**Kick-off memo: manual wedge wire bonder**

Our hybrid and sensor customers repair and prototype in small lots. They need a bench machine on which an operator bonds wire to chip pads by hand, under a stereo microscope, including pads deep inside walled packages. We expect to build 120 a year. Build cost should stay under $9,000, microscope included.

**Work and tools**
- Free-standing heated workholders, up to 3 kg. Pads lie 66 to 76 mm above the surface they stand on.
- Substrates up to 140 mm square, bonded at their middle.
- Package walls up to 7 mm above the pads, anywhere within 50 mm behind the bond.
- Standard vertical-feed wedges, 1.588 mm diameter, 19.05 mm long.
- 25 µm aluminium wire on half-inch spools. Some jobs use 25 µm gold and need a warm tool.

**Bonding**
- Place the tool within 0.05 mm. A steady hand manages about 0.3 mm.
- Tool travel at least 14 mm sideways, 14 mm front to back and 12 mm in height.
- Bond force from 20 to 80 gf, set separately for two levels.
- During the weld, 10 N of hand force on the control must not shift the tool.
- When the operator lets go, the tool stays at its height.
- 30 N on the control at the end of travel must do no damage.
- About 150 wires an hour, single shift.

**Place and services**
- Bench space in use: 600 mm wide, 850 mm deep.
- No more than 35 kg, so that two people can lift it.
- Clean room; surfaces are wiped with alcohol.
- 115 V mains. Compressed air at 3.45 bar on 6.35 mm tube.
- Electrical safety to IEC 61010-1, also while the machine is open for service.

Processes, suppliers and layout are open.

The designer's answer:

**What the brief asks of the hand and the tool**

1. **Scale the hand by 8:1.** Bringing 0.3 mm down to 0.05 mm needs at least 6:1. I take 8:1, which gives 0.3 / 8 = 0.04 mm. The price is leverage: 30 N on the knob against a stop becomes 240 N at the tool stage. That is the main load case for the linkage.

2. **Use a pantograph, not a rod or motors.** A single rod in a gimbal scales only two directions; along itself it moves 1:1 and passes on the full 0.3 mm. Three motorised axes would do the job, but they add drives and controls that the $9,000 cannot easily carry. In a pantograph, the fixed pivot, the output ball and the knob stay in line, so x, y and z all scale alike. The beam measures 206 mm between its end pivots and lies across the machine, which suits the 600 mm width.

**Keeping the wedge upright**

3. **Put the tool on its own stage.** Carried on the pantograph, the wedge would tip: 10 mm of rise, 31.9 mm from the axle, rocks the link about 18°. So the linkage only pushes a stage, through an 8 mm ball joint. Three straight ways are stacked: height on a rear column, then sideways, then front to back. Five bought 12 mm miniature rails carry nine carriages. Pins of 6 mm in slots limit travel to 15.9 x 15.9 x 14.3 mm.

4. **Preload the pivots above the load.** A disc spring gives each beam pivot and the axle 250 N, only 4% above the 240 N. DIN 2093 lets such a disc fall 7.5% short, so each must be load-tested or a stronger one fitted to keep the bearings seated. The lever is 8 mm 304 rod. With 30 N at 188 mm from its clamp, it sees 5,640 N·mm / 50 mm³ = 112 MPa. A 6 mm rod would see 266 MPa and could bend for good.

5. **Carry the stage with a spring.** A counterweight at equal leverage would add another 2.9 kg to move. A long spring pulls about 29 N instead. Its pull changes by some 5 N over the travel, so a drag plunger holds the difference.

**Landing without a skid**

6. **Pivot the head in the plane of the bond.** The pivot lies 133 mm behind the wedge and level with its tip, so the tip gives way straight up. With the pivot at horn height, 16.7 mm higher, 1 mm of give would drag the tip 16.7 / 133 = 0.13 mm. A soft tail spring carries the nose, because a counterweight would add to the mass that lands on the wire.

7. **Set force with one spring and two stops.** The spring gives about 0.44 N/mm. Its lever is 57.7 mm against the wedge's 133 mm, so each millimetre adds about 19 gf. The stops are drawn at about 21 and 80 gf. A 6 mm air cylinder selects the higher one. A gold contact opens at touchdown and starts the weld.

8. **Brake each way with air.** A 25 mm cylinder presses a 0.3 mm steel blade between two pads. With friction of 0.3, it holds 2 x 0.3 x 158 N = 95 N, or 12 N at the knob. One rubbing face would hold only 6 N. The thin blade flexes onto the fixed pad and does not push the stage aside.

**Reaching into a package**

9. **Keep the larger drives behind the panel.** Of the head, only horn, heater and wire clamp, with its 6 mm air cylinder, reach forward. The wedge stands 128 mm ahead of the front wall, and 116 mm at its rearmost. The head passes through an 84 mm opening with 4 mm to spare at each end of its sideways travel.

10. **Size the horn by wavelength.** I choose 63 kHz. At about 5,000 m/s in steel, one and a half wavelengths are 119 mm; 17-4PH horn, piezo stack and rear mass together measure 117.7 mm. The ultrasonic board must track the actual resonance; its circuit isn't drawn yet.

11. **Feed the wire straight down.** Sapphire jaws sit above the wedge and grip with about 1.45 N. A stepper and cam move them 1.8 mm to tear the wire and feed a new tail. Cam and push rod are hardened for the daily cycles. The PTFE liner bends at R5, which strains 25 µm wire by 0.0125 / 5 = 0.25%.

**Standing the workholder under the wedge**

12. **Lift the plate on four posts.** The bond axis lies 58 mm right of the plate's middle, so a central jack would be loaded off centre. Posts at ±95 mm surround the load. One front screw drives four ramps and raises the plate 0.5 mm a turn, through 15.9 mm. It holds itself, but end to end takes 32 turns.

**Making 120 a year**

- **Frame, stage and linkage:** mostly milled 6061 plate, with no pattern to pay for; moving aluminium parts are nickel plated for wiping.
- **Platform body and microscope ring:** sand-cast A356. They are hollow or curved, so milling from solid would waste most of the block, while 120 a year does not repay a die.
- **Cover, panels and wall:** laser-cut 5052, bent where needed and powder coated. The work plate has a polished 304 top sheet.
- **Pivot pins, lift posts, horn and ball stud:** turned. The ball is hardened and ground.
- **Electrical guards:** printed in flame-retardant ABS, without a mould.
- **Bought:** microscope pod, rails, bearings, cylinders, valves, stepper, supply, display, tool heater and wedge.

**Order of assembly**

1. Column and rails go on the base plate, then the height slide.
2. The left upright takes the pantograph; the right upright closes it in.
3. Sideways and front-to-back slides follow, and the ball joint's block is screwed under the upper one.
4. The head is built between its two cheeks on the bench, then lowered onto the stage.
5. Brake cylinders, balance spring, bridge, supply, boards and air parts are fitted.
6. Rear panel, front wall and finished platform are bolted on.
7. Lever, front panel, guards, wedge, spool, cover and microscope come last. Then forces and clamp are set and the wire threaded.

**Check against the brief**

- **Cost:** not costed; quotes must be summed against the $9,000 before release. Hand drive, bought rails, plate frame and printed guards serve it.
- **Bench space:** met. 521 mm of 600 over the cover's pivot screws; about 740 mm of 850 deep with the microscope racked up and the mains plug in.
- **Mass:** 30 kg estimated, to be weighed.
- **Workholder:** met. The plate's top ranges from 51 to 66.9 mm and the wedge's tip from 127 to 141.3 mm, which covers pads at 66 to 76 mm. The 3 kg load is to be tested.
- **Substrate:** met. 71 mm is free between the wedge at its rearmost and the screws on the panel's lower edge, against 70 mm needed.
- **Package walls:** met. The heater's leg is lowest, 8.6 mm above the tip within 50 mm, against 7 mm needed, and still 8.2 mm with the head lifted by 0.5°.
- **Wedge and spool:** met. The horn's bore is 1.6 mm for 1.588 mm; the spool's seat is 12.6 mm for 12.7 mm.
- **Wire and warm tool:** to be tested, gold above all.
- **Placing:** 0.04 mm by ratio; to be tested with real hands.
- **Travel:** met, 15.9 x 15.9 x 14.3 mm against 14 x 14 x 12 mm.
- **Bond force:** 20 to 80 gf lies within the adjustment; to be tested with a gauge.
- **Hold during the weld:** 12 N calculated; pad friction to be tested. The ball pushes 193 mm ahead of the sideways brake, so the stage's twist at the wedge must be worked out.
- **Height when let go:** to be tested. With the spring trimmed at mid-travel, about 3 N of drag faces up to 2.5 N of imbalance, a thin margin. If the tool sinks, the plunger must be screwed in further.
- **30 N at the stops:** the lever's strength allows for it, the pivots' preload against thrust not surely; the tilting load on the pivots and the rest of the chain are to be tested.
- **150 wires an hour and cam life:** to be tested.
- **Clean-room use:** to be tested. All powered drives except the clamp's small cylinder are behind the panel.
- **Mains and air:** met. The supply runs on 115 V; the inlet takes 6.35 mm tube, and the cylinders are sized for 3.45 bar.
- **IEC 61010-1:** to be tested. Raising the cover cuts power to the supply; parts that stay live have guards with 6 mm windows, or a boot. The bare tool heater, at an estimated 300 °C, still needs a burn warning beside it, and must cool before wiping with alcohol.

Two more points stay open. The head lands with an estimated 68 g at the wedge and no damper, so a fast hand can mark a pad; it needs a damper, or the buyer's limit for such marks. Loss of air frees the brakes, which spoils a weld in progress; a check valve and reservoir must be added to hold them.

design.py (build123d, millimetres) builds the pieces and their assembly, and ends with product, the parts list, where each made piece names the folder of its shop programs. Its other words: bodies: what moves as one, the first standing still; joins: how the copies of a body hold; joints: a tree, each at 0 in the pose drawn; stops: copies that meet at the end of a range; loops: pins that close a linkage; couples: gears, screws, belts and cables; followers: pushed along until they touch; springs: their two ends; cables: drawn only; order: each copy with the way it comes from, and how far; show: about six seconds of the product at work; in_place: wound, tied or threaded where it sits; yearly: how many are made in a year; spec: the ratings, loads, sizes and flows of such a product; drives: what moves each axis; tools: tool points with their payload; harnesses: wires and cables with their ends, holds and runs, cut to length; tolerances: datums, sizes and fits that matter, by piece. Part 1 of 8:

FILE: design.py
"""Manual deep-access wedge wire bonder. x = 0 is the bond axis, y = 0 the face of the front wall, z = 0 the bench."""

from functools import cache
from math import acos, cos, degrees, pi, radians, sin, sqrt, tan

from build123d import *


X, Y, Z = Vector(1, 0, 0), Vector(0, 1, 0), Vector(0, 0, 1)
CUT, KEEP = Mode.SUBTRACT, Mode.INTERSECT
SIDES = (-1, 1)
PITCH = {1.6: 0.35, 2: 0.4, 2.5: 0.45, 3: 0.5, 4: 0.7, 5: 0.8, 6: 1, 8: 1.25, 10: 1.5}
RELIEF = {3: 2.2, 4: 2.9, 6: 4.6, 8: 6}
DOWEL_PRESS, BEARING_PRESS, PIN_PRESS, GLUE_PLAY, LEAD_IN = 0.02, 0.01, 0.03, 0.03, 0.4
DOWEL_SLIP, BEARING_SLIP, FLANGE_FLOAT = 0.03, 0.01, 0.4
SHOULDER_SEAT, SHOULDER_IN = (6, 2.5), 2  # a pivot screw's shoulder stays off the floor, so that its head clamps the bearing
CASTING_STOCK = 2.5
EDGE_BREAK = 0.3  # on the cut edges of base, cover, panels and platform, which the hands meet
CLEARANCE = {1.6: 1.8, 2: 2.4, 2.5: 2.9, 3: 3.4, 4: 4.5, 5: 5.5, 6: 6.6}

# ---- Base, frame and cover, measured from the machine's datum
DATUM = Location((0, 0, 0))
WIDTH, DEPTH, HEIGHT, MID_X = 508, 338, 256, 32.5
SHEET = 3
PAD_D, PAD_H = 20, 3
RAIL_W, RAIL_STEP_Z = 40, 18.5
SKIRT_Z, NICK_Y = 20, (56, 60)  # only the toes in front of the nicks reach down to a rail
RAIL_Y = (SHEET + RAIL_W / 2, DEPTH - RAIL_W / 2)
BASE_HALF, BASE_Y, BASE_Z = 250, (SHEET, DEPTH - SHEET), (25, 37)
BASE_TOP, BASE_MID = BASE_Z[1], sum(BASE_Z) / 2
CREASE_Z, SIDE_LEAN, REAR_LEAN, SHOULDER_R = 82, 6.5, 10.5, 18
WALL_TOP = 132
WALL_NOTCH_Z = 118  # under the head's pivot
CHIN_FLANGES, CHIN_Y, CHIN_R = [(-195, -60), (60, 260)], -36, 4
WINDOW = [(52, 80, 8), (144, 39.5, 8), (258, 39.5, 8), (258, 118, 8), (52, 118, 8)]
COVER_PIVOT = (DEPTH - (BASE_MID - SKIRT_Z), BASE_MID)
NOTCH_HALF, NOTCH_Y = 22, 86
REAR_T, REAR_TOP, REAR_LIP, REAR_LIP_HALF = 2, HEIGHT - SHEET - 2, 15, 212
REAR_FACE = BASE_Y[1] + REAR_T
REAR_SLOPE = Location((0, REAR_FACE, CREASE_Z), (90 + REAR_LEAN, 0, 0))  # y runs up the rear panel, z into the machine
COVER_OPEN, STAY_X, STAY_R, STAY_W, STAY_SHUT, STAY_SLOT = 75, (266, 268), 150, 20, 7.5, 6.4
STAY_FEET, STAY_FOOT_X, STAY_TAB, STAY_TAB_X, STAY_STUD_D, NYLON_T = [(164, 190), (308, 328)], 282, (62, 84), 247, 10, 1.6
SKIRT_X = MID_X + WIDTH / 2 - SHEET
STAY_STUD_L = SKIRT_X - STAY_X[1] - NYLON_T
STAY_STUD = Pos(SKIRT_X, *COVER_PIVOT) * Rot(-STAY_SHUT, 0, 0) * Location(Plane((0, -STAY_R, 0), Y, X))
PANEL_POSTS_X, PANEL_POST_T, PANEL_POST_Y, PANEL_POST_TOP, CHIN_Z = (-199, 264), 10, (44, 80), 190, WALL_TOP + 4
UPRIGHT_IN, UPRIGHT_OUT, UPRIGHT_Y, UPRIGHT_TOP = 48, 58, (7, 175), 248
UPRIGHT_X = (UPRIGHT_IN + UPRIGHT_OUT) / 2
UPRIGHT_DOWELS = [(s * UPRIGHT_X, y) for s in SIDES for y in (66, 135)]
BRIDGE_Y, BRIDGE_Z = (-10, 100), (227, 242)
ARM_HALF, ARM_FRONT, ARM_REAR, ARM_RISE = 19, -20, 83, 27

# ---- Front panel: x across, y up its slope, z out of its face
PANEL_FOOT, PANEL_LEAN, PANEL_H = (-41, 135), 12, 120
PANEL = Location((0, *PANEL_FOOT), (90 - PANEL_LEAN, 0, 0))
OPENING_HALF, OPENING_H = 42, 56.5
STRIP_H, STRIP_FROM, STRIP_SCREW_Y = 19, 39, 8.5
STRIP_SCREW_X = {1: (UPRIGHT_X, 158.5, PANEL_POSTS_X[1]), -1: (-UPRIGHT_X, -126, PANEL_POSTS_X[0])}
DISPLAY_AT, DISPLAY_WINDOW, DISPLAY_STAND = (160.5, 84.5), (149, 28), 10
DISPLAY_HOLES = [(DISPLAY_AT[0] + a * 91.5, DISPLAY_AT[1] + b * 23.5) for a in SIDES for b in SIDES]
LAMP_AT, RESET_AT = (78, 38), (159.5, 43)
BUTTONS = {"test": (99, 38), "edit": (-108, 38), "next": (-130, 100), "up": (-108, 100), "down": (-86, 100)}
BUTTONS_AT = list(BUTTONS.values())
TOGGLES_AT = [(229.5, 43), (-164.5, 43)]  # power, wire feed
HEAT_AT = (-164.5, 88)
BADGE_AT, BADGE, BADGE_FIELD = (207, 7), (54, 12, 2.5), 2

# ---- Platform, measured from the middle of its rear edge on the bench
PLATFORM = Location((-58, 0, 0))
BODY_PLAN = dict(half=141.5, nose=128, knee=-178, front=-300, rear=20, r=11)
PLATE_PLAN = dict(half=137.5, nose=127, knee=-183, front=-294.5, rear=-17, r=11)
BODY_TOP, BODY_WALL, BODY_DRAFT, DECK_T = 39, 6, 8, 5
RIB_X, RIB_T, RIB_Y, RIB_Z, CORE_DRAFT = 48, 4, (-160, -105), (22, 27), 3
PLATE_Z, PLATE_BEVEL, TOP_SHEET_T = (51.5, 61.5), 1, 1.5
PLATE_SCREWS_AT = [(0, -282), (0, -29), *[(s * x, y) for s in SIDES for x, y in ((115.5, -282), (124.5, -184), (124.5, -29))]]
LIFT_RANGE, RAMP_SLOPE = (-12, 3.9), 0.4
RAMP_RANGE = (-LIFT_RANGE[1] / RAMP_SLOPE, -LIFT_RANGE[0] / RAMP_SLOPE)
POST_X, POST_Y, POST_D, POST_TIP = 95, (-245, -65), 10, 20.5
POST_PLAY, POST_PILOT, POST_SHOULDER, POST_L = 0.06, (7, 2), PLATE_Z[0] - POST_TIP, PLATE_Z[1] - 0.2 - POST_TIP
POST_RELIEF = (POST_SHOULDER + POST_PILOT[1], POST_SHOULDER + POST_PILOT[1] + 1.5)
POSTS = [(s * POST_X, y) for s in SIDES for y in POST_Y]
PAN_T, RAMP_W, CROSSHEAD_Y, CROSSHEAD_W, GUIDE_PIN_X, REAR_PIN_Y, PAN_SLOT = 2, 12, -222, 20, 60, -58, 6.3
RAMP_PINS = [(s * x, y) for x, y in ((GUIDE_PIN_X, CROSSHEAD_Y), (POST_X, REAR_PIN_Y)) for s in SIDES]
PAN_TOP = PAD_H + PAN_T
SCREW_Z, SCREW_SEAT, SCREW_BOSS, SCREW_BOSS_HALF, SCREW_L = 23, -296, 14, 11, 120
KNURL_D, KNURL_Z, KNURL_STEP = 18, (-22, -11.5), 3
CLIP_GROOVE, SCREW_RELIEF = (SCREW_BOSS + 0.1, SCREW_BOSS + 0.85), (47, 50)
KEEPER_AT, CLIP_FACE_Z = (0, -140), 31
POST_BUSH, SHAFT_BUSH = (POST_D, 14, 10), (8, 12, 12)  # bore, outside, length
HOOK_STUD_D, HOOK_HOLE_D, HOOK_HOLE_Z, ANCHOR_H, ANCHOR_SHANK, ANCHOR_NECK = 5, 2, 3, 3, 10, 2  # eyes for the hooks of springs
PLATE_SPRING_X, PLATE_SPRING_Y, ANCHOR_BOSS_Z, ANCHOR_FACE_D, PLATE_ANCHOR_H, PLATE_COIL = 28, (-172, -117), 19, 20, 23, (1, 8)
PLATE_EYES = [Vector(PLATE_SPRING_X, y, z - HOOK_HOLE_Z) for y, z in zip(PLATE_SPRING_Y, (ANCHOR_BOSS_Z - ANCHOR_H, PLATE_Z[0] - PLATE_ANCHOR_H))]
PLATE_HOOKS = (5, 3.2)  # from each eye to the coil
PLATE_SPRING_L = round((PLATE_EYES[1] - PLATE_EYES[0]).length - sum(PLATE_HOOKS), 1)

# ---- Stage, measured from the machine's datum: the knee slides in z on the column, the guide plate in x on the knee, the tool plate in y
TOOL_Y = -128
X_TRAVEL, Y_TRAVEL, Z_TRAVEL = TRAVELS = (-7.95, 7.95), (-4, 11.9), (-4.3, 10)
X_MID, Y_MID, Z_MID = MID_TRAVELS = [sum(travel) / 2 for travel in TRAVELS]
SLIDE_L, SLIDE_H, SLIDE_PITCH, CARRIAGE_SPAN = 95, 13, 25, 42  # miniature rail 12
SEAT, SEAT_DEPTH = (-6, 6.5), 1  # a rail lies against one wall of its seat
WAY_GAP = SLIDE_H - SEAT_DEPTH
COLUMN_HALF, COLUMN_Y, COLUMN_TOP, COLUMN_EAR = 48, (290, 310), 134, ((30, 76), (126, 176))
COLUMN_DOWELS = [(s * 27, 305) for s in SIDES]
KNEE_HALF, KNEE_Y, KNEE_Z = 44, (COLUMN_Y[0] - WAY_GAP - 10, COLUMN_Y[0] - WAY_GAP), (43, 121)
TABLE_HALF, TABLE_Y, TABLE_Z = 48, (182, KNEE_Y[0]), (68, 88)
TABLE_DOWELS = [(s * 30, KNEE_Y[0], sum(TABLE_Z) / 2) for s in SIDES]  # they keep the table level
GUIDE_HALF, GUIDE_NOSE, GUIDE_Y, GUIDE_Z = 37.5, (-14, 26), (122, 176, 266), (TABLE_Z[1] + WAY_GAP, TABLE_Z[1] + WAY_GAP + 10)
TOOL_PLATE_Y, TOOL_PLATE_Z = (12, 112, 212), (GUIDE_Z[1] + WAY_GAP, GUIDE_Z[1] + WAY_GAP + 12)
CHEEK_IN, CHEEK_T, CHEEK_ARCH = 24, 6, 143
# The faces that the three ways lie on: y runs along the travel, z toward what slides
X_WAY, Y_WAY, Z_WAY = WAYS = [Location(Plane(at, across, up)) for at, across, up in (((0, 0, TABLE_Z[1]), -Y, Z), ((0, 0, GUIDE_Z[1]), X, Z), ((0, COLUMN_Y[0], 0), X, -Y))]
SLIDES = [way * Pos(*at, -SEAT_DEPTH) for way, at in ((X_WAY, (-191, 0)), (X_WAY, (-251.5, 0)), (Y_WAY, (0, 170)), (Z_WAY, (-30, 85)), (Z_WAY, (30, 85)))]
CARRIAGES = [slide * Pos(0, s * CARRIAGE_SPAN / 2 - middle) for slide, middle, sides in zip(SLIDES, (X_MID, X_MID, Y_MID, Z_MID, Z_MID), (SIDES, [0], SIDES, SIDES, SIDES)) for s in sides]
WAY_RAILS, WAY_CARRIAGES = [(1, 2), (3,), (4, 5)], [(1, 2, 3), (4, 5), (6, 7, 8, 9)]
STOP_PINS, STOP_PIN_D, STOP_PIN_Z = [way * Pos(*at) for way, at in zip(WAYS, ((-214, 21), (18, 150), (0, 106)))], 6, (-10, 20)
BLADE_T, BLADE_W, BLADE_REACH, BLADE_GAP, PAD_GAP = 0.3, 18, 34, 0.1, 0.5
ANVIL, BRAKE_PAD, PAD_SPIGOT = WAY_GAP - BLADE_T / 2, (14, 3), (4.8, 3)
BRAKE_BODY, BRAKE_HOLES, BRAKE_ROD, BRAKE_SUNK, BRAKE_PORT_Z = (40, 27.5), 28, (12, 5), 7, 22  # compact cylinder 25 x 5
CALIPER_FLOOR, CALIPER_TOP = -BLADE_T / 2 - BLADE_GAP - BRAKE_PAD[1], BLADE_T / 2 + PAD_GAP + BRAKE_PAD[1] + BRAKE_ROD[1]
BRAKES = [way * Location((*at, ANVIL), (0, 0, turn)) for way, at, turn in zip(WAYS, ((-227, -68), (0, 246), (54, 154)), (-90, 90, 90))]  # x runs along the blade
BLADES = [brake * Pos(-middle, 0) for brake, middle in zip(BRAKES, MID_TRAVELS)]
BALANCE_AT, BALANCE_EAR_TOP, BALANCE_SHANK, BALANCE_TRIM = (-54, sum(KNEE_Y) / 2), KNEE_Z[0] + 10, 34, 8
BRACKET_X, BRACKET_FOOT, BRACKET_Z = (-COLUMN_HALF - 12, -COLUMN_HALF), 92, (218, 228)
BALANCE_COLLARS = (BALANCE_EAR_TOP + ANCHOR_H, BRACKET_Z[0] - BALANCE_TRIM - ANCHOR_H)
SPRING_EYES = {"Spring anchor": (ANCHOR_H, ANCHOR_SHANK), "Plate spring anchor": (PLATE_ANCHOR_H, ANCHOR_SHANK - 1), "Balance screw": (ANCHOR_H, BALANCE_SHANK)}  # collar, shank
BALANCE_L = BALANCE_COLLARS[1] - BALANCE_COLLARS[0] - 2 * HOOK_HOLE_Z - HOOK_HOLE_D  # between the edges that the hooks bear on
DRAG_D, DRAG_L, DRAG_PIN_D, DRAG_NOSE = 8, 22, 3.5, 2.5  # its pin is pushed in by 0.5, and rubs on the knee plate with 15 N
DRAG = Z_WAY * Pos(0, 57, WAY_GAP - DRAG_NOSE)
ENCODER_AT, ENCODER_EAR = (163, 81), ((36, 46), 156)

# ---- Manipulator: beam and links are measured from their pivots, with z from the bench
ROD_D, ROD_Z, ROD_FROM, ROD_DROP, ROD_RISE = 8, 74, -18, 12.5, 68
LEVER_CLAMP_Y, LEVER_CLAMP_Z, LINK_NOSE, SLIT = (ROD_FROM - 19, ROD_FROM), (ROD_Z - 9, ROD_Z + 9), ROD_FROM - 8, 1
ROD_LEGS, ROD_BEND, KNOB_D = (56, 140, 38), 16, 38
# The lever leaves its clamp level, slopes down, and turns up into the knob.
LEVER_LEGS = [Vector(0, -cos(radians(slope)), sin(radians(slope))) * length for length, slope in zip(ROD_LEGS, (0, -ROD_DROP, ROD_RISE))]
LEVER_CORNERS = [sum(LEVER_LEGS[:k], Vector(0, ROD_FROM, ROD_Z)) for k in range(4)]
# The hanger's axle crosses the beam's pivot, and the ball lies an eighth of the way from there to the knob: 8:1 in x, y and z, all through the travel.
# Against a stop, 30 N on the knob is 240 N on the ball, and at most 0.6 of the static rating of a bearing and 0.4 of that of a carriage.
RATIO = 8
BEAM_AT, BEAM_L, BEAM_SET, BEAM_W, BEAM_BOSS, BEAM_Z = (-8, 66), 206, -8.5, 16, 28, (60, 84)
LINK_L, LINK_W, LINK_BOSS, LINK_Z, TIE_Z = 35, 14, 20, (85, 95), (96, 102)
BALL_D, BALL_Z, BALL_REACH = 8, sum(LINK_Z) / 2, round(-LEVER_CORNERS[3].Y / RATIO, 1)
AXLE_Z = round((RATIO * BALL_Z - LEVER_CORNERS[3].Z) / (RATIO - 1), 1)
BEAM = Location((*BEAM_AT, 0), (0, 0, BEAM_SET))
HANGER = Pos(*BEAM_AT)
INNER, OUTER = (Pos((BEAM * Pos(reach, 0)).position) for reach in (BEAM_L / RATIO, BEAM_L))
TIE = INNER * Location((0, LINK_L, 0), (0, 0, BEAM_SET))
BALL = INNER * Location(Plane((0, -BALL_REACH, BALL_Z), X, -Y))  # z runs forward
HOUSING = Location(Plane((-UPRIGHT_OUT, BEAM_AT[1], AXLE_Z), Y, -X))
AXLE_D, AXLE_HEAD, HOUSING_PILOT, BEARING_HOUSING_Z = 12, (18, 3), 30, (-10, 5, 22)
PIVOT_D, PIVOT_COLLAR, PIVOT_GRIP, END_WASHER = 10, (13, 1), 10, (5.3, 21, 2)
# A disc spring, 1.15 high when free, is shimmed to DISC_H on each pivot: its 250 N keep both bearings seated under those 240 N
DISC_SPRING, DISC_H = (10.2, 20, 0.5), 0.7
PIVOT_SHIM, AXLE_SHIM = (PIVOT_D, 13, 0.3), (PIVOT_D, 15, 1)
PIVOT_BEARINGS_Z = (PIVOT_COLLAR[1], PIVOT_COLLAR[1] + BEAM_Z[1] - BEAM_Z[0])
PIVOT_END, AXLE_END = PIVOT_BEARINGS_Z[1] + PIVOT_SHIM[2] + DISC_H, BEARING_HOUSING_Z[2] + AXLE_SHIM[2] + DISC_H
HANGER_X, HANGER_HALF = (-UPRIGHT_IN + 2 - BEAM_AT[0], -UPRIGHT_IN + 14 - BEAM_AT[0]), 12
HANGER_FOOT = (BEAM_Z[0] - PIVOT_COLLAR[1] - PIVOT_GRIP, BEAM_Z[0] - PIVOT_COLLAR[1])
HANGER_WEIGHT_X, HANGER_WEIGHT_REACH, HANGER_WEIGHT_RISE = (HANGER_X[0], HANGER_X[0] + 6), 100, 62
EXTENSION_FOOT, EXTENSION_W, EXTENSION_Z, WEIGHT_REACH, WEIGHT = (-21, -12), 20, (124, 130), 115, (44, 55)
SLEEVE, SLEEVE_SEAT = (4.3, 6, 5.5), 3  # bore, outside, length: a centring sleeve round each screw of the extension
BALL_NECK, BALL_SHANK, BALL_STUD_Z = 3.6, 6, (-20, -10, -5)  # the shank's end, the link's nose, the neck's start
SOCKET_D, SOCKET_BORE, SOCKET_CONE, SOCKET_Z, SOCKET_PLUG_Z = 14, 8.5, 20, (-2, 22), 14
SOCKET_BLOCK_W, SOCKET_BLOCK_Y = 20, (TOOL_PLATE_Y[0], 28)
SOCKET_DOWELS = [(BALL.position.X - 6, sum(SOCKET_BLOCK_Y) / 2 + s * 4.5, TOOL_PLATE_Z[0]) for s in SIDES]
PLUNGER_CONE, PLUNGER_Z, PLUNGER_STEM, PLUNGER_GIVE, SOCKET_COIL = 118, (2.7, 7), 5, 0.3, (0.8, 7)
SOCKET_SPRING_L = SOCKET_PLUG_Z - PLUNGER_Z[1]

# ---- Bond head, measured from the middle of the horn's rear face
HEAD_Y, HEAD_Z = -27, 148
HEAD = Location((0, HEAD_Y, HEAD_Z))
WEDGE_Y = TOOL_Y - HEAD_Y
WEDGE_D, WEDGE_L, WEDGE_DROP, WEDGE_FLAT, HORN_BORE = 1.588, 19.05, 16.7, 0.7, 1.6  # bond tool 1/16 inch in a bond horn
HEAD_PIVOT, HEAD_PIN_D, PIVOT_RIB = (32, -WEDGE_DROP), 4, 10  # in the plane of the bond, so that the wedge doesn't skid as the head gives way
TAIL_X, TAIL_Y, TAIL_Z = (-11.5, 19.5), (85, 95), (-4, 2)
# A soft spring on the tail carries the nose's weight, so that no counterweight adds to the mass that lands on the wire
TAIL_SPRING_AT, TAIL_COIL, TAIL_SPRING_L = (15, sum(TAIL_Y) / 2, TAIL_Z[1] - 1.5), (0.4, 5.5), 15
# Horn and stack are one and a half wavelengths long at 63 kHz; the flange lies at the rearmost node.
HORN_D, HORN_NOSE, HORN_TAPER_FROM, NODE_D = 10, 4, 32, 12
NODE_FLANGE, NODE_Z, NODE_RECESS = 24, (2, 5), 28
PIEZO_BORE, PIEZO_T, ELECTRODE_T, TAB_HALF, TAB_REACH, REAR_MASS_L = 5, 2, 0.3, 1.2, 8, 4
STACK_L = 4 * (PIEZO_T + ELECTRODE_T)
STACK_SLEEVE = (4, PIEZO_BORE, 8.5)  # bore, outside, length
HEAD_HALF, HEAD_BLOCK_Y, HEAD_BLOCK_Z, HEAD_BEVEL = CHEEK_IN - 1, (-7, 37), (-12, 7), 1
HEAD_WAIST, FEED_EAR_X, FEED_EAR_Y, FEED_EAR_TOP, FEED_AT = (-9.5, 6), 19, (22, 31), 20, (26.5, 15.5)
STACK_ROOM_X, STACK_ROOM_Y, STACK_ROOM_R, STACK_FLOOR, WIRE_WAY_X, TAB_GAP = (-8, FEED_EAR_X), (7.5, 26), 5.5, -8.5, 7, 8
MOTOR_AT, CAM_R, CAM_LIFT, CAM_SWEEP = (-5.5, 62, 14), 6, 0.5, 270
MOTOR_PILOT, MOTOR_SHAFT, CAM_HUB, CAM_Z = 22, 5, 11, (6, 11, 16)  # NEMA 14
FLAG_Z, PHOTOCELL_X, PHOTOCELL_SLOT = 13.5, (-19, -8), 4  # the cam's set screw stands out as the flag for its home
FORCE_X, FORCE_Z, FORCE_STROKE, FORCE_FLAT = 2, 41, 3, 1.1
FORCE_GAP = 0.8  # between the rod and the piston at rest, so that the low adjuster can be backed off
MAST_Y, FORCE_LUG, CYLINDER_LUG, FORCE_BLOCK_Z = (HEAD_BLOCK_Y[1], 43), (96, 106), (129, 137), (12, 24)
FORCE_SPRING_L, CONTACT_AT, CONTACT_POINT = 14.5, (-7.5, sum(TAIL_Y) / 2, 6.5), (2, 0.5)
STUD_D, STUD_HEAD_D, STUD_GROOVE, STUD_BUSH_D, STUD_COLLAR, PLASTIC_PRESS = 2, 3.5, (2.3, (1, 2.1)), 4.5, (6, 1), 0.06
CONTACT_BUSH_D, CONTACT_BUSH_Z, CONTACT_WASHER, LUG_T = 6, (-13.5, 0), (3.2, 9, 0.8), 0.8
FORCE_COIL, FEED_COIL, BALANCE_COIL, SPRING_SEAT_D = (0.4, 4.6), (0.5, 4.6), (1.2, 15), 4.8  # wire, outside
HEATER_AT, HEATER_D, HEATER_BLOCK_Y, HEATER_END = (-3.5, -7.3), 1.6, (-45, -38), 8
HEATER_SLOT, HEATER_SLOT_END, HEATER_SLOT_R, HEATER_WAY = HEATER_D + 0.1, 10, 16, (18, 8)  # open below, with a hole for its plug

# ---- Wire clamp, measured like the bond head
CLAMP_SIDES, CLAMP_FRONT, CLAMP_Z, CLAMP_KEEL = (-14.5, -5.5), -83, (12, 19), (-35.5, -2)
CLAMP_X = sum(CLAMP_SIDES) / 2
CLAMP_BRIDGE_X, CLAMP_BRIDGE_Y = (0.5 - FEED_EAR_X, FEED_EAR_X - 1), (12, FEED_EAR_Y[1])
HEEL_X, HEEL_Y, PUSH_ROD_X, PUSH_ROD_Z = HEAD_WAIST[0] - 0.5, (38, 45.5), -14, MOTOR_AT[2] - CAM_R - 1.5
FEED_SPRING_AT, FEED_SPRING_L, PIN_PLAY = (PUSH_ROD_X, 33.5, HEAD_BLOCK_Z[1] - 1), 10, 0.03
JAW_Z, JAW_FRONT, JAW_TIP_X, JAW_EDGES = (8, 11), WEDGE_Y - 2.5, 3, (3.5, 22)
JAW_MID = sum(JAW_Z) / 2
JAW_LUG_X, JAW_LUG_Y, JAW_LUG_TOP = (JAW_EDGES[0], 17.5), (-9, -1), 14.5
JAW_PIVOT, JAW_PUSH_Y, JAW_STOP_Y, JAW_STOP_HEAD, JAW_OPEN = (9.5, 17.5), -57, -42, 3, 1.2
JAW_STROKE, JAW_STOP_GAP = (JAW_OPEN * (JAW_PIVOT[1] - y) / (JAW_PIVOT[1] - WEDGE_Y) for y in (JAW_PUSH_Y, JAW_STOP_Y - JAW_STOP_HEAD / 2))
TANG_END, GUIDE_LIP_Z, JAW_STOP_SUNK, JEWEL_D, JEWEL_T = -72, (11.5, 12.5), 6, 2.5, 1
JAW_COIL, JAW_SPRING_AT, JAW_SPRING_L = (0.5, 3.5), (-2, -4.5, 16.5), 14
JAW_ANCHOR, JAW_ANCHOR_EYE, JAW_ANCHOR_THREAD = (2, 16), (0.8, -1), -1.8
SIDE_COIL, SIDE_SPRING_AT, SIDE_SPRING_L = (0.3, 2.5), (-6.8, -10, -10.2), 23
SIDE_POST_D, SIDE_POST_Z, SIDE_POST_SEAT, SIDE_POST_BEND, SIDE_POST_HEAD = 1.4, 9.5, (-3, 8), 3, (2.5, 0.8)
SIDE_POST_CORNERS = [Vector(SIDE_SPRING_AT[0] - SIDE_POST_D / 2, y, z) for y, z in ((SIDE_POST_SEAT[1] - 1, SIDE_POST_Z), (SIDE_SPRING_AT[1], SIDE_POST_Z), (SIDE_SPRING_AT[1], -12.5))]
TUBE_D, TUBE_WALL, TUBE_BEND, HOLDER_T, HOLDER_Y = 2, 0.4, 5, 1, (-2, 10)
TUBE_Z = CLAMP_Z[1] + HOLDER_T + TUBE_D / 2
TUBE_Y, TUBE_DROP, TUBE_NOSE = (-84.5, 11), 15, 6
# Behind the panel the tube turns back, level, and looks at the spool from under the opening's edge
MOUTH_X, MOUTH_LEG, MOUTH_RISE = 13, 9, 25
TO_SPOOL, TO_JAWS = (-Y.rotate(Axis.X, angle) for angle in (-MOUTH_RISE, TUBE_DROP))
TUBE_BENDS = [Vector(x, y, TUBE_Z) for x, y in ((MOUTH_X, TUBE_Y[1]), (0, TUBE_Y[1]), (0, TUBE_Y[0]))]
TUBE_CORNERS = [TUBE_BENDS[0] + TO_SPOOL * MOUTH_LEG, *TUBE_BENDS, TUBE_BENDS[-1] + TO_JAWS * TUBE_NOSE]
# A liner leads the wire through the tube and down into the jaw's eye; 25 um aluminium takes no set above a radius of 3.5
LINER_D, LINER_WALL, FLARE_R, FLARE_ANGLE = 1.1, 0.2, 4, 35
LINER_CORNERS = [*TUBE_CORNERS[:-1], TUBE_BENDS[-1] + TO_JAWS * ((WEDGE_Y - TUBE_Y[0]) / TO_JAWS.Y), Vector(0, WEDGE_Y, GUIDE_LIP_Z[0])]
# Under the jewels a nozzle keeps the wire from buckling as it is fed
JAW_EYE_D, NOZZLE_D, NOZZLE_BORE, NOZZLE_L, NOZZLE_LIP_Z = 1.05, 1, 0.15, 4.5, (6.5, 7.5)

# ---- Spool
SPOOL_AT, SPOOL_BRACKET_X, SPOOL_WEB = (59, 27), (-19, -12), 5  # on the panel
SPOOL_BORE, SPOOL_BARREL, SPOOL_FLANGE, SPOOL_L = 12.7, 14.5, 17.5, 22  # half-inch wire spool
HUB_RELIEF = (SPOOL_BRACKET_X[0] - 1.1, SPOOL_BRACKET_X[0])
HUB_GROOVES = [(11, (-9, -7)), (10.2, (8, 10))]  # root and heights; the second one's ring grips the spool

# ---- Microscope, measured from the focus pinion: z along the optical axis
SCOPE_TILT = 32
SCOPE = Location((0, -78, 298), (SCOPE_TILT, 0, 0))
TILT_AT, TILT_PIN_D, TILT_RANGE, KNUCKLE_HALF, EAR_HALF = (38.5, 7), 16, (-6, 25), 10, 22
TILT_STOP_DROP = 12
HOUSING_HALF, HOUSING_Y, HOUSING_Z = 26, (-18, 13), (-66, 19)
WAY_Y, WAY_HALF, CHANNEL_HALF, SLIDE_Z, GUSSET_FOOT = (-15, -9), 20, 23, (HOUSING_Z[0], 35), -57
MODULE, PINION_TEETH, PINION_HALF = 0.5, 20, 7
# At the pod's working distance of 4 inches the wedge's tip is sharp from +16 to +36 as it travels, and the jaws at +48
FOCUS_RANGE, WEDGE_FOCUS = (-5, 52), 26
PINION_R = MODULE * PINION_TEETH / 2
DOVETAIL, RACK_HALF, RACK_WAY_Y, RACK_GAPS, WAY_PLAY = 60, 5, -4, range(-41, 22), 0.05
GIB_Y = (WAY_Y[1] - 7.5, WAY_Y[1] - 5.8, WAY_Y[1] + WAY_PLAY)
FOCUS_STOP, FOCUS_SLOT_Y = (11.5, 11), WAY_Y[1] - 3
FOCUS_KNOB_D, FOCUS_KNOB_X = 50, (HOUSING_HALF + 0.8, 57)
FOCUS_KNOB_L = FOCUS_KNOB_X[1] - FOCUS_KNOB_X[0]
KNOB_HUB, KNOB_BORE, KNOB_RECESS, KNOB_GROOVE_W = (22, 7), (8, 22), 41, 1.1
KNOB_GROOVES = [(FOCUS_KNOB_L - drop, FOCUS_KNOB_L - drop + KNOB_GROOVE_W) for drop in (6, 3.6)]
FLUTES, FLUTE_R, FLUTE_DEPTH = 16, 6, 1
RING_Y, RING_D, RING_FOOT_D, RING_BORE, RING_Z, NECK_HALF = -122, 151, 161, 128, (20, 34), 17
FLANGE_TOP, CLIP_T, KNOB_DISC_T = RING_Z[1] + 3, 1, 1
# y, half width at the foot and at the shoulder, height of the shoulder and of the crown
POD_ROWS = [(-186, 36.5, 36, 41, 44), (-168, 46.5, 45, 54, 58), (-150, 54, 51, 68.5, 72.5), (-132, 58, 55, 78, 82),
            (-114, 58.5, 55, 81.5, 86), (-96, 56, 51.5, 82.5, 86.5), (-78, 50, 44.5, 82, 86), (-57, 38, 32, 80, 85)]
FLANGE_CROWN = (116, 45)
ZOOM_AT, OBJECTIVE_AT = (0, -89, 88), (0, RING_Y - 4, -39)
EYE_X, EYE_ROOT, EYE_LEAN = 25.5, (-156.5, 63), 30.5
EYE_TUBE, BARREL_TOP, COLLAR_TOP, EYEPIECE_TOP = 23.2, 51, 67, 103  # 23.2 eyepiece tube
SEAM_W, BARREL_SEAM, EYECAP_SEAM = 0.4, 20, EYEPIECE_TOP - 2.5
EYES = [Location((s * EYE_X, *EYE_ROOT), (EYE_LEAN, 0, 0)) for s in SIDES]

# ---- Electrics and air
BOARD_T, STANDOFF_H = 1.6, 8
BOARDS = {"converter": (Location((96, 245, BASE_TOP + STANDOFF_H)), (45, 85)),
          "control": (Location((165, 245, BASE_TOP + STANDOFF_H)), (85, 85)),
          "ultrasonic": (Location((237.5, 243, BASE_TOP + STANDOFF_H)), (55, 96)),
          "processor": (Location(Plane((UPRIGHT_OUT + STANDOFF_H, 83, 165), Y, X)), (100, 80))}
# The nets of each plug, from pin 1 on; a dash is a pin that stays free. The display's are those of a 40 x 4 module.
PLUGS = {name: nets.split() for name, nets in {
    "supply": "+12V_IN GND",
    "power": "+12V GND GND +5V",
    "bus": "+5V GND FEED_A1 FEED_A2 FEED_B1 FEED_B2 BRAKE FORCE CLAMP HEAT FIRE HOME GATE LEVEL",
    "sonic": "+12V GND GATE GND LEVEL",
    "valves": "+12V_AUX BRAKE_COIL +12V_AUX FORCE_COIL +12V_AUX CLAMP_COIL",
    "head": "COIL_A1 COIL_A2 COIL_B1 COIL_B2 +12V_AUX HEAT_COIL +5V_HEAD PHOTOCELL GND CONTACT GND",
    "stack": "PIEZO GND",
    "display": "DB7 DB6 DB5 DB4 - - - - E1 GND RS CONTRAST GND +5V E2 - BACKLIGHT GND",
    "right": "+5V LAMP TEST GND RESET GND",
    "left": "EDIT GND FEED GND +5V HEAT_SET GND NEXT GND UP GND DOWN GND",
    "encoder": "+5V HEIGHT_A HEIGHT_B GND"}.items()}
SUPPLY = Location((-166, 218, BASE_TOP), (0, 0, 90))
SUPPLY_HOLES = [(a * 58.5, b * 38.5) for a in SIDES for b in SIDES]
INLET_Z = 59
INLET, AIR_INLET, REGULATOR = (Location(Plane((x, REAR_FACE, INLET_Z), -X, Y)) for x in (-84, 255, 212))
REGULATOR_BARB = (17, -35)
LOCK_WASHER, STUD_FLANGE_T = (4.1, 7.6, 0.9), 1
EARTH_AT, EARTH_TIER = (-86, 238), 3.2 + LUG_T + LOCK_WASHER[2]  # nut, lug and spring washer
PANEL_EARTHS = [Location(Plane((-36, BASE_Y[1], 70), X, -Y)), PANEL * Location(Plane((-82, 50, -SHEET), X, -Z)), Location(Plane((SKIRT_X, 228, 47), Y, -X))]  # rear, front, cover
FRAME_EARTHS = [Location(Plane((-UPRIGHT_OUT, 25, 158), -Y, -X)), Location((275, 270, BASE_TOP))]  # for front panel and cover
MANIFOLD, MANIFOLD_SIZE, VALVES_X = Location((115, 311, BASE_TOP)), (64, 40, 16), (16, 0, -16)
VALVE_Y, VALVE_PORTS_Y, OUTLET_Y, GALLERY_Z, SEAL_SEAT = 8, (4, -2), -14, 7, (4.5, 0.8)  # the needle valve's barb swings clear of the valves as it is screwed in
COVER_SWITCH = Location(Plane((UPRIGHT_OUT, 42, HEIGHT - SHEET - 14.2), Y, X))
COVER_SWITCH_HOLES = [(s * 11.1, -s * 5.15) for s in SIDES]
SWITCH_T, SWITCH_TABS = 10.3, ((-9, -13), (19, -1.5))  # common, normally open
GUARD_WALL, GUARD_WINDOW, INTERLOCK_GUARD_H, GUARD_STAND, GUARD_STUD_X = 2, 6, SWITCH_T + 10, 15, 16
TOGGLE_GUARD = PANEL * Location(Plane((*TOGGLES_AT[0], -SHEET - GUARD_STAND), X, -Z))
BOOT_MOUTH, BOOT_WALL, BOOT_TIE_Z = (26.9, 31.4), 1, -12
INLET_PINS = {"L": (-7, 3), "PE": (0, 7), "N": (7, 3)}  # C14
CORD_D, CORD_EXIT = 6.5, (0, -22, 15)
SUPPLY_TERMINALS = [(71, 9.5 * k - 40.5, 19.5) for k in range(7)]  # L, N, earth, two minus, two plus
TERMINAL_GUARD, TERMINAL_ROOM, TERMINAL_GUARD_H = ((63, 87), (-58, 33)), (84, (-49, 23)), 27
TOGGLE_CASE, RESET_CASE, BUTTON_CASE, POT_CASE, TAG_L = (16, 26, 17), (16, 16, 17), (10, 10, 12), (17, 17, 10), 6
DISPLAY_HEADER = (-90.5, 0, -BOARD_T - 8)
CROSSINGS_Y, CROSSING_Z, CABLE_BUSH_D = (72, 94), 218, 12  # where the mains and the left controls' wires pass the uprights
TIE_H, TIE_SCREW_X = 5, -6.5
AIR_BAR, HOSE_D, BARB_D, BARB_L = 3.45, 3.2, 2.6, 6  # 1/8 inch tube

# bore: body thread, pitch, body length, across flats, rod, rod's reach
PIN_CYLINDERS = {6: (10, 1, 20, 12, 3, 9)}
PORT_D, CYLINDER_NUT_H = 5, 3
BEARINGS = {683: (3, 4.3, 7, 3), 684: (4, 5.6, 9, 4), 686: (6, 8.2, 13, 5), 6900: (10, 13.8, 22, 6), 6901: (12, 15.8, 24, 6)}  # bore, inner ring, outside, width
BEARING_FLANGES = {683: (8.1, 0.8)}  # outside, width
PAIR_WASHER = (5, 6.8, 1)  # the wave washer between the outer rings of two F683


# ==== Features that the pieces share

def facing(at, way):
    """The place at a point whose z axis points along way."""
    return Location(Plane(origin=at, z_dir=way))


def about(middle, size):
    return (middle - size / 2, middle + size / 2)


def block(x, y, z, mode=Mode.ADD):
    """A box between the limits x, y and z."""
    with Locations((sum(x) / 2, sum(y) / 2, sum(z) / 2)):
        Box(abs(x[1] - x[0]), abs(y[1] - y[0]), abs(z[1] - z[0]), mode=mode)


def boss(at, way, d, length, mode=Mode.ADD):
    with Locations(facing(at, way)):
        Cylinder(d / 2, length, align=(Align.CENTER, Align.CENTER, Align.MIN), mode=mode)


def bore(at, way, d, depth):
    boss(at, way, d, depth, CUT)


def tapped(at, way, d, depth):
    """A blind thread, with the tap drill running on beyond it."""
    bore(at, way, d, depth)
    bore(at, way, d - PITCH[d], depth + 2 * PITCH[d])


def led_in(at, way, d, depth):
    """A fitting bore with a chamfer at its mouth."""
    turned([(0, 0), (round(d) + 2 * LEAD_IN, 0), (d, LEAD_IN + (round(d) - d) / 2), (d, depth), (0, depth)], facing(at, way), CUT)


def bearing_seat(at, way, size):
    *_, outside, width = BEARINGS[size]
    led_in(at, way, outside - BEARING_PRESS, width)


def paired_seats(at, way, size, wall):
    """A bore through a wall for two flanged bearings. The far one is pressed in up to its flange; the near one slides, and a wave washer between them preloads both."""
    (flange, width), (*_, outside, length) = BEARING_FLANGES[size], BEARINGS[size]
    bore(at, way, outside - BEARING_PRESS, wall)
    bore(at, way, outside + BEARING_SLIP, wall - length)
    bore(at, way, flange + 0.4, width + FLANGE_FLOAT)
    bore(Vector(at) + way * wall, -way, flange + 0.4, width)


def figure(corners):
    """A flat outline through corners (u, v), or (u, v, radius) where they are rounded."""
    with BuildSketch(mode=Mode.PRIVATE) as flat:
        Polygon(*[c[:2] for c in corners], align=None)
        for u, v, radius in (c for c in corners if len(c) == 3):
            fillet(flat.vertices().sort_by_distance((u, v, 0))[0], radius)
    return flat.sketch


def prism(way, span, corners, mode=Mode.ADD):
    """An outline drawn out over span: along X its corners are (y, z), along Y (x, z), along Z (x, y)."""
    plane = Plane.YZ if way is X else Plane.XZ if way is Y else Plane.XY
    extrude(Pos(way * min(span)) * (plane * figure(corners)), max(span) - min(span), dir=way, mode=mode)


def oblong(u, v, radius):
    return [(u[0], v[0], radius), (u[1], v[0], radius), (u[1], v[1], radius), (u[0], v[1], radius)]


def slot(start, end, width, z, mode=CUT):
    """A round-ended slot or bar between two centres, seen along z."""
    with BuildSketch(Plane.XY.offset(z[0]), mode=Mode.PRIVATE) as flat:
        SlotCenterPoint((Vector(start) + Vector(end)) / 2, end, width)
    extrude(flat.sketch, z[1] - z[0], dir=Z, mode=mode)


def turned(corners, at=DATUM, mode=Mode.ADD):
    """A body of revolution about z through corners (diameter, z), or (diameter, z, radius)."""
    section = at * (Plane.XZ * figure([(c[0] / 2, *c[1:]) for c in corners]))
    revolve(section, Axis.Z.located(at), mode=mode)


def notch(d, root, z):
    """The corners of a groove in a turned outline."""
    return [(d, z[0]), (root, z[0]), (root, z[1]), (d, z[1])]


def hexagon(across, z, mode=Mode.ADD):
    prism(Z, z, [(across / sqrt(3) * cos(k * pi / 3), across / sqrt(3) * sin(k * pi / 3)) for k in range(6)], mode)


def mirrored(half, middle=0):
    """An outline that is symmetric about u = middle, from its right half."""
    return [(middle + c[0], *c[1:]) for c in half] + [(middle - c[0], *c[1:]) for c in reversed(half)]


def bent(points, radius, d, wall=0):
    """Rod or tube along straight legs with round bends."""
    with BuildLine(mode=Mode.PRIVATE) as path:
        FilletPolyline(*points, radius=radius)
    with BuildSketch(Plane(origin=points[0], z_dir=Vector(points[1]) - Vector(points[0])), mode=Mode.PRIVATE) as section:
        Circle(d / 2)
        if wall:
            Circle(d / 2 - wall, mode=CUT)
    sweep(section.sketch, path.wire())


def touch(centre, radius, outside, side=1):
    """Where a tangent from a point outside meets a circle."""
    centre, spoke = Vector(centre), Vector(outside) - Vector(centre)
    return tuple(centre + spoke.normalized().rotate(Axis.Z, side * degrees(acos(radius / spoke.length))) * radius)[:2]


def sharp(edge, part):
    """Whether the faces of a part meet at an angle along this edge."""
    normals = [face.normal_at(edge @ 0.5) for face in part.faces() if edge in face.edges()]
    return normals[0].get_angle(normals[-1]) > 20


def skin(face, part):
    """One side of a sheet piece: a face, and all that run on from it round the bends."""
    faces = [face]
    for known in faces:
        smooth = [edge for edge in known.outer_wire().edges() if not sharp(edge, part)]
        faces += [other for other in part.faces() if other not in faces and any(edge in smooth for edge in other.edges())]
    return faces


def edges_broken(blank, shape):
    """A sheet piece with its outline and windows rounded or chamfered on both sides; its round holes lie under heads and nuts."""
    with BuildPart() as piece:
        add(blank)
        faces = [face for side in piece.faces().sort_by(SortBy.AREA)[-2:] for face in skin(side, piece.part)]
        edges = [edge for face in faces for edge in face.edges()]
        shape([edge for edge in edges if edges.count(edge) == 1 and not edge.is_closed], EDGE_BREAK)
    return piece.part


def point(frame, *at):
    return (frame * Pos(*at)).position


def heading(frame, way=Z):
    return point(frame, way) - frame.position


class Screws:
    """Like screws whose heads bear at points of one or more frames, look along way, and pass through grip before their thread bites."""

    every = []

    def __init__(self, name, standard, d, length, frames, way, points, grip=0, finish="stainless steel"):
        self.name, self.standard, self.d, self.length, self.grip, self.finish = name, standard, d, length, grip, finish
        self.places = [f * facing(p, way) for f in (frames if isinstance(frames, list) else [frames]) for p in points]
        self.names = [f"{name}-{k + 1}" for k in range(len(self.places))]
        Screws.every.append(self)

    def seats(self, frame, which):
        return [(p.position, heading(p)) for p in (frame.inverse() * q for q in self.places[which])]

    def clear(self, frame=DATUM, sunk=0, which=slice(None)):
        """Their clearance holes in the piece that lies at frame, counterbored by sunk."""
        for at, way in self.seats(frame, which):
            bore(at, -way, CLEARANCE[self.d], self.grip)
            if sunk:
                bore(at, way, CAP_HEADS[self.d][0] + 0.5, sunk)
            if self.standard == SUNK:
                turned([(0, 0), (2.24 * self.d, 0), (0, -1.12 * self.d)], facing(at, way), CUT)

    def tap(self, frame=DATUM, through=0, which=slice(None)):
        """Their tapped holes in the piece that lies at frame: blind, or through a wall of that thickness."""
        for at, way in self.seats(frame, which):
            if through:
                bore(at - way * self.grip, -way, self.d, through)
            else:
                tapped(at - way * self.grip, -way, self.d, self.length - self.grip + 2 * PITCH[self.d])

    def placed(self):
        return [p * make_screw(self.standard, self.d, self.length) for p in self.places]


CAP, BUTTON, SUNK, GRUB, BOLT = "ISO4762", "ISO7380", "ISO10642", "ISO4026", "ISO4017"
CAP_HEADS = {1.6: (3, 1.5), 2: (3.8, 1.5), 2.5: (4.5, 2), 3: (5.5, 2.5), 4: (7, 3), 5: (8.5, 4), 6: (10, 5)}  # head, key
PAIRS = slice(0, 2), slice(2, 4), slice(4, 6)
FIRST_PAIR, SECOND_PAIR = PAIRS[:2]
DARK = "blackened steel"

# ---- Screws of the frame and panels
RAIL_SCREWS = Screws("Rail screw", CAP, 5, 16, DATUM, Z, [(MID_X + x, y, BASE_TOP - 5.5) for y in RAIL_Y for x in (-225, 28, 225)], 6.5)
WALL_SCREWS = Screws("Wall screw", BUTTON, 5, 12, DATUM, -Y, [(MID_X + x, 0, BASE_MID) for x in (-212, 0, 212)], SHEET)
REAR_SCREWS = Screws("Rear panel screw", BUTTON, 5, 12, DATUM, Y, [(MID_X + x, REAR_FACE, BASE_MID) for x in (-212, 0, 212)], REAR_T)
BRACE_SCREWS = Screws("Rear brace screw", BUTTON, 5, 10, REAR_SLOPE, -Z, [(sum(BRACKET_X) / 2, 134, 0), (STAY_TAB_X + 8, sum(STAY_TAB) / 2, 0)], REAR_T)
STAY_SCREWS = Screws("Cover stay screw", BUTTON, 4, 10, DATUM, Z, [(STAY_FOOT_X - 6, sum(foot) / 2, BASE_TOP + REAR_T) for foot in STAY_FEET], REAR_T)
PANEL_POST_SCREWS = Screws("Panel post screw", CAP, 5, 20, DATUM, -Z, [(x, y, BASE_Z[0]) for x in PANEL_POSTS_X for y in about(sum(PANEL_POST_Y) / 2, 22)], 12)
UPRIGHT_SCREWS = Screws("Upright screw", CAP, 5, 20, DATUM, -Z, [(s * UPRIGHT_X, y, BASE_Z[0]) for s in SIDES for y in (52, 148)], 12)
BRIDGE_SCREWS = Screws("Bridge screw", CAP, 5, 20, [Location(Plane((s * UPRIGHT_OUT, sum(BRIDGE_Y) / 2, sum(BRIDGE_Z) / 2), Y, X * s)) for s in SIDES], Z, [(-42, 0, 0), (42, 0, 0)], 10)
ARM_SCREWS = Screws("Microscope arm screw", CAP, 6, 25, DATUM, -Z, [(0, y, BRIDGE_Z[0]) for y in (5, 55)], 15)
STRIP_SCREWS = Screws("Strip screw", BUTTON, 5, 16, PANEL, Z, [(STRIP_SCREW_X[s][k], STRIP_SCREW_Y, SHEET) for k in range(3) for s in SIDES], 2 * SHEET)
PANEL_SCREWS = Screws("Panel screw", BUTTON, 5, 12, PANEL, Z, [(s * UPRIGHT_X, 107, 0) for s in SIDES], SHEET)
DISPLAY_SCREWS = Screws("Display screw", BUTTON, 3, 6, PANEL, -Z, [(*p, -SHEET - DISPLAY_STAND - BOARD_T) for p in DISPLAY_HOLES], BOARD_T)
SPOOL_SCREWS = Screws("Spool bracket screw", CAP, 2.5, 8, PANEL, -Z, [(SPOOL_BRACKET_X[1] - SPOOL_WEB / 2, y, -SHEET) for y in (60, 65)], SHEET)

# ---- Screws of the platform
PLATFORM_BOLTS = Screws("Platform bolt", CAP, 6, 55, PLATFORM, Y, [(s * 70, SHEET + RAIL_W, 15) for s in SIDES], SHEET + RAIL_W)
PAN_SCREWS = Screws("Pan screw", BUTTON, 4, 10, PLATFORM, -Z, [(s * x, y, PAD_H) for s in SIDES for x, y in ((130, -14), (130, RIB_Y[0]), (RIB_X, -289))], PAN_T)

RAMP_SCREWS = Screws("Ramp screw", CAP, 4, 20, [PLATFORM * Location(Plane((s * (POST_X + RAMP_W / 2), CROSSHEAD_Y, 12), Y, X * s)) for s in SIDES], Z, [(-5, 0, 0), (5, 0, 0)], RAMP_W)
PLATE_SCREWS = Screws("Top sheet screw", SUNK, 3, 8, PLATFORM, Z, [(*p, PLATE_Z[1] + TOP_SHEET_T) for p in PLATE_SCREWS_AT], TOP_SHEET_T)

# ---- Screws of the stage
CHEEKS = [Pos(s * (CHEEK_IN + CHEEK_T / 2), 0, 0) for s in SIDES]
COLUMN_SCREWS = Screws("Column screw", CAP, 6, 20, DATUM, -Z, [(s * x, sum(COLUMN_Y) / 2, BASE_TOP - 5.5) for s in SIDES for x in (15, 40)], 5.5)
TABLE_SCREWS = Screws("Knee table screw", CAP, 6, 20, DATUM, Y, [(x, KNEE_Y[1], sum(TABLE_Z) / 2) for x in (-11, 0, 11)], 10)
SLIDE_SCREWS = Screws("Slide rail screw", CAP, 3, 8, SLIDES, Z, [(0, SLIDE_PITCH * (k - 1.5), 3.5) for k in range(4)], 3.5)
CARRIAGE_HOLES = [(a * 10, b * 7.5) for a in SIDES for b in SIDES]
CARRIAGE_SCREWS = Screws("Carriage screw", CAP, 3, 8, CARRIAGES, Z, [(*at, SLIDE_H + 5) for at in CARRIAGE_HOLES], 5)
SOCKET_SCREWS = Screws("Socket block screw", CAP, 4, 20, DATUM, Z, [(BALL.position.X, y, TOOL_PLATE_Z[1]) for y in about(sum(SOCKET_BLOCK_Y) / 2, 8)], 12)
CHEEK_SCREWS = Screws("Cheek screw", SUNK, 4, 12, [Location(Plane((s * (CHEEK_IN + CHEEK_T), 191, sum(TOOL_PLATE_Z) / 2), Y, X * s)) for s in SIDES], Z, [(-11, 0, 0), (11, 0, 0)], CHEEK_T)
CALIPER_SCREW_Z = CALIPER_TOP + BRAKE_BODY[1] - BRAKE_SUNK
CALIPER_SCREWS = Screws("Caliper screw", CAP, 5, 50, BRAKES, Z, [(s * BRAKE_HOLES / 2, s * BRAKE_HOLES / 2, CALIPER_SCREW_Z) for s in SIDES], CALIPER_SCREW_Z + ANVIL)
BLADE_SCREWS = Screws("Blade screw", BUTTON, 3, 6, BLADES, -Z, [(-BLADE_REACH, s * 4, -BLADE_T / 2) for s in SIDES], BLADE_T)
BRACKET_SCREWS = Screws("Spring bracket screw", CAP, 5, 20, DATUM, -X, [(BRACKET_X[0], sum(COLUMN_Y) / 2, z) for z in (BRACKET_FOOT + 8, COLUMN_TOP - 8)], 12)
ENCODER = Location(Plane((UPRIGHT_OUT, *ENCODER_AT), Z, X))
ENCODER_SCREWS = Screws("Encoder screw", CAP, 3, 10, ENCODER, Z, [(s * 10, 0, 4) for s in SIDES], 4)

# ---- Screws of the manipulator
BEAM_PIVOTS = [HANGER * Pos(0, 0, HANGER_FOOT[1]), *[place * facing((0, 0, LINK_Z[0]), -Z) for place in (INNER, OUTER)]]
PIVOT_ENDS = [*[place * Pos(0, 0, PIVOT_END) for place in BEAM_PIVOTS], HOUSING * Pos(0, 0, AXLE_END)]
END_SCREWS = Screws("Pivot end screw, thread lock", BUTTON, 5, 10, PIVOT_ENDS, Z, [(0, 0, END_WASHER[2])], END_WASHER[2])
HOUSING_SCREWS = Screws("Bearing housing screw", CAP, 4, 12, HOUSING, Z, [(a * 14.5, b * 14.5, 5) for a in SIDES for b in SIDES], 5)
SOCKET_PLUG = Screws("Socket plug, thread lock", GRUB, 10, SOCKET_Z[1] - SOCKET_PLUG_Z, BALL, Z, [(0, 0, SOCKET_Z[1])])
HANGER_WEIGHT_SCREWS = Screws("Hanger weight screw", CAP, 3, 30, HANGER, -Y, [(sum(HANGER_WEIGHT_X) / 2, -HANGER_HALF, AXLE_Z + s * 14) for s in SIDES], 2 * HANGER_HALF)
EXTENSION_SCREWS = Screws("Extension screw", CAP, 4, 55, BEAM, Z, [(sum(EXTENSION_FOOT) / 2, s * 5.5, EXTENSION_Z[1]) for s in SIDES], EXTENSION_Z[1] - BEAM_Z[1])
WEIGHT_SCREW = Screws("Beam weight screw", CAP, 5, 20, BEAM, Z, [(-WEIGHT_REACH, 0, EXTENSION_Z[1])], EXTENSION_Z[1] - EXTENSION_Z[0])
LEVER_SCREWS = Screws("Lever clamp screw", CAP, 3, 12, OUTER, Z, [(10.5, y, ROD_Z + 5) for y in (-32, -23)], 5.5)

# ---- Screws of the head
FORCE_BLOCK_SCREWS = Screws("Force block screw", SUNK, 4, 12, [HEAD * Location(Plane((s * (CHEEK_IN + CHEEK_T), 114, sum(FORCE_BLOCK_Z) / 2), Y, X * s)) for s in SIDES], Z, [(-14, 0, 0), (14, 0, 0)], CHEEK_T)
STACK_SCREW = Screws("Stack screw", BUTTON, 4, 20, HEAD, Y, [(0, STACK_L + REAR_MASS_L, 0)], STACK_L + REAR_MASS_L)
NODE_SCREWS = Screws("Node flange screw, thread lock", CAP, 3, 8, HEAD, -Y, [(s * 8.5, -NODE_Z[1], 0) for s in SIDES], NODE_Z[1] - NODE_Z[0])
TAIL_SCREW = Screws("Tail spring screw, thread lock", GRUB, 8, 8, HEAD * Pos(TAIL_SPRING_AT), Z, [(0, 0, TAIL_SPRING_L + 8)])
FORCE_KEY = Screws("Force rod key screw, thread lock", GRUB, 3, 6, HEAD, Z, [(FORCE_X, FORCE_LUG[0] + 3.5, FORCE_Z + FORCE_FLAT + 0.05 + 6)])
WEDGE_SCREW = Screws("Wedge set screw", GRUB, 1.6, 3, HEAD, -Y, [(0, WEDGE_Y - WEDGE_FLAT - 3, 0)])
MOTOR = HEAD * Location(Plane(MOTOR_AT, -Z, -X))
MOTOR_HOLES = [(a * 13, b * 13) for a in SIDES for b in SIDES]
MOTOR_SCREWS = Screws("Motor screw", BUTTON, 3, 8, MOTOR, Z, [(*p, 4) for p in MOTOR_HOLES], 4)
CAM_SCREW = Screws("Cam set screw", GRUB, 3, 10, MOTOR, -X, [(-MOTOR_SHAFT / 2 - 10, 0, FLAG_Z)])
PHOTOCELL_SCREWS = Screws("Photocell screw", CAP, 2, 5, MOTOR, Z, [(-15, s * 6, 5.5) for s in SIDES], 1.5)
HEATER_SCREW = Screws("Heater set screw", GRUB, 4, 4, HEAD, -Z, [(HEATER_AT[0], 2.5, HEATER_AT[1] - HEATER_D / 2 - 4)])

# ---- Screws of the wire clamp
JAW_SCREWS = Screws("Jaw screw", GRUB, 3, 10, HEAD, -Z, [(CLAMP_X, y, JAW_Z[0] - 10) for y in (CLAMP_FRONT + 3, TANG_END - 3)])
JAW_PIVOT_SCREW = Screws("Jaw pivot screw", CAP, 3, 12, HEAD, Z, [(*JAW_PIVOT, CLAMP_Z[1] + 1)], CLAMP_Z[1] + 1 - JAW_Z[1])
JAW_STOP_X = CLAMP_SIDES[0] + JAW_STOP_SUNK - JAW_STOP_GAP
JAW_STOP = Screws("Jaw gap screw, thread lock", CAP, 1.6, 16, HEAD, -X, [(JAW_STOP_X, JAW_STOP_Y, JAW_MID)], JAW_EDGES[0] - JAW_STOP_X)
JAW_SPRING, SIDE_SPRING = (HEAD * Location(Plane(at, way, X)) for at, way in ((JAW_SPRING_AT, Z), (SIDE_SPRING_AT, -Y)))
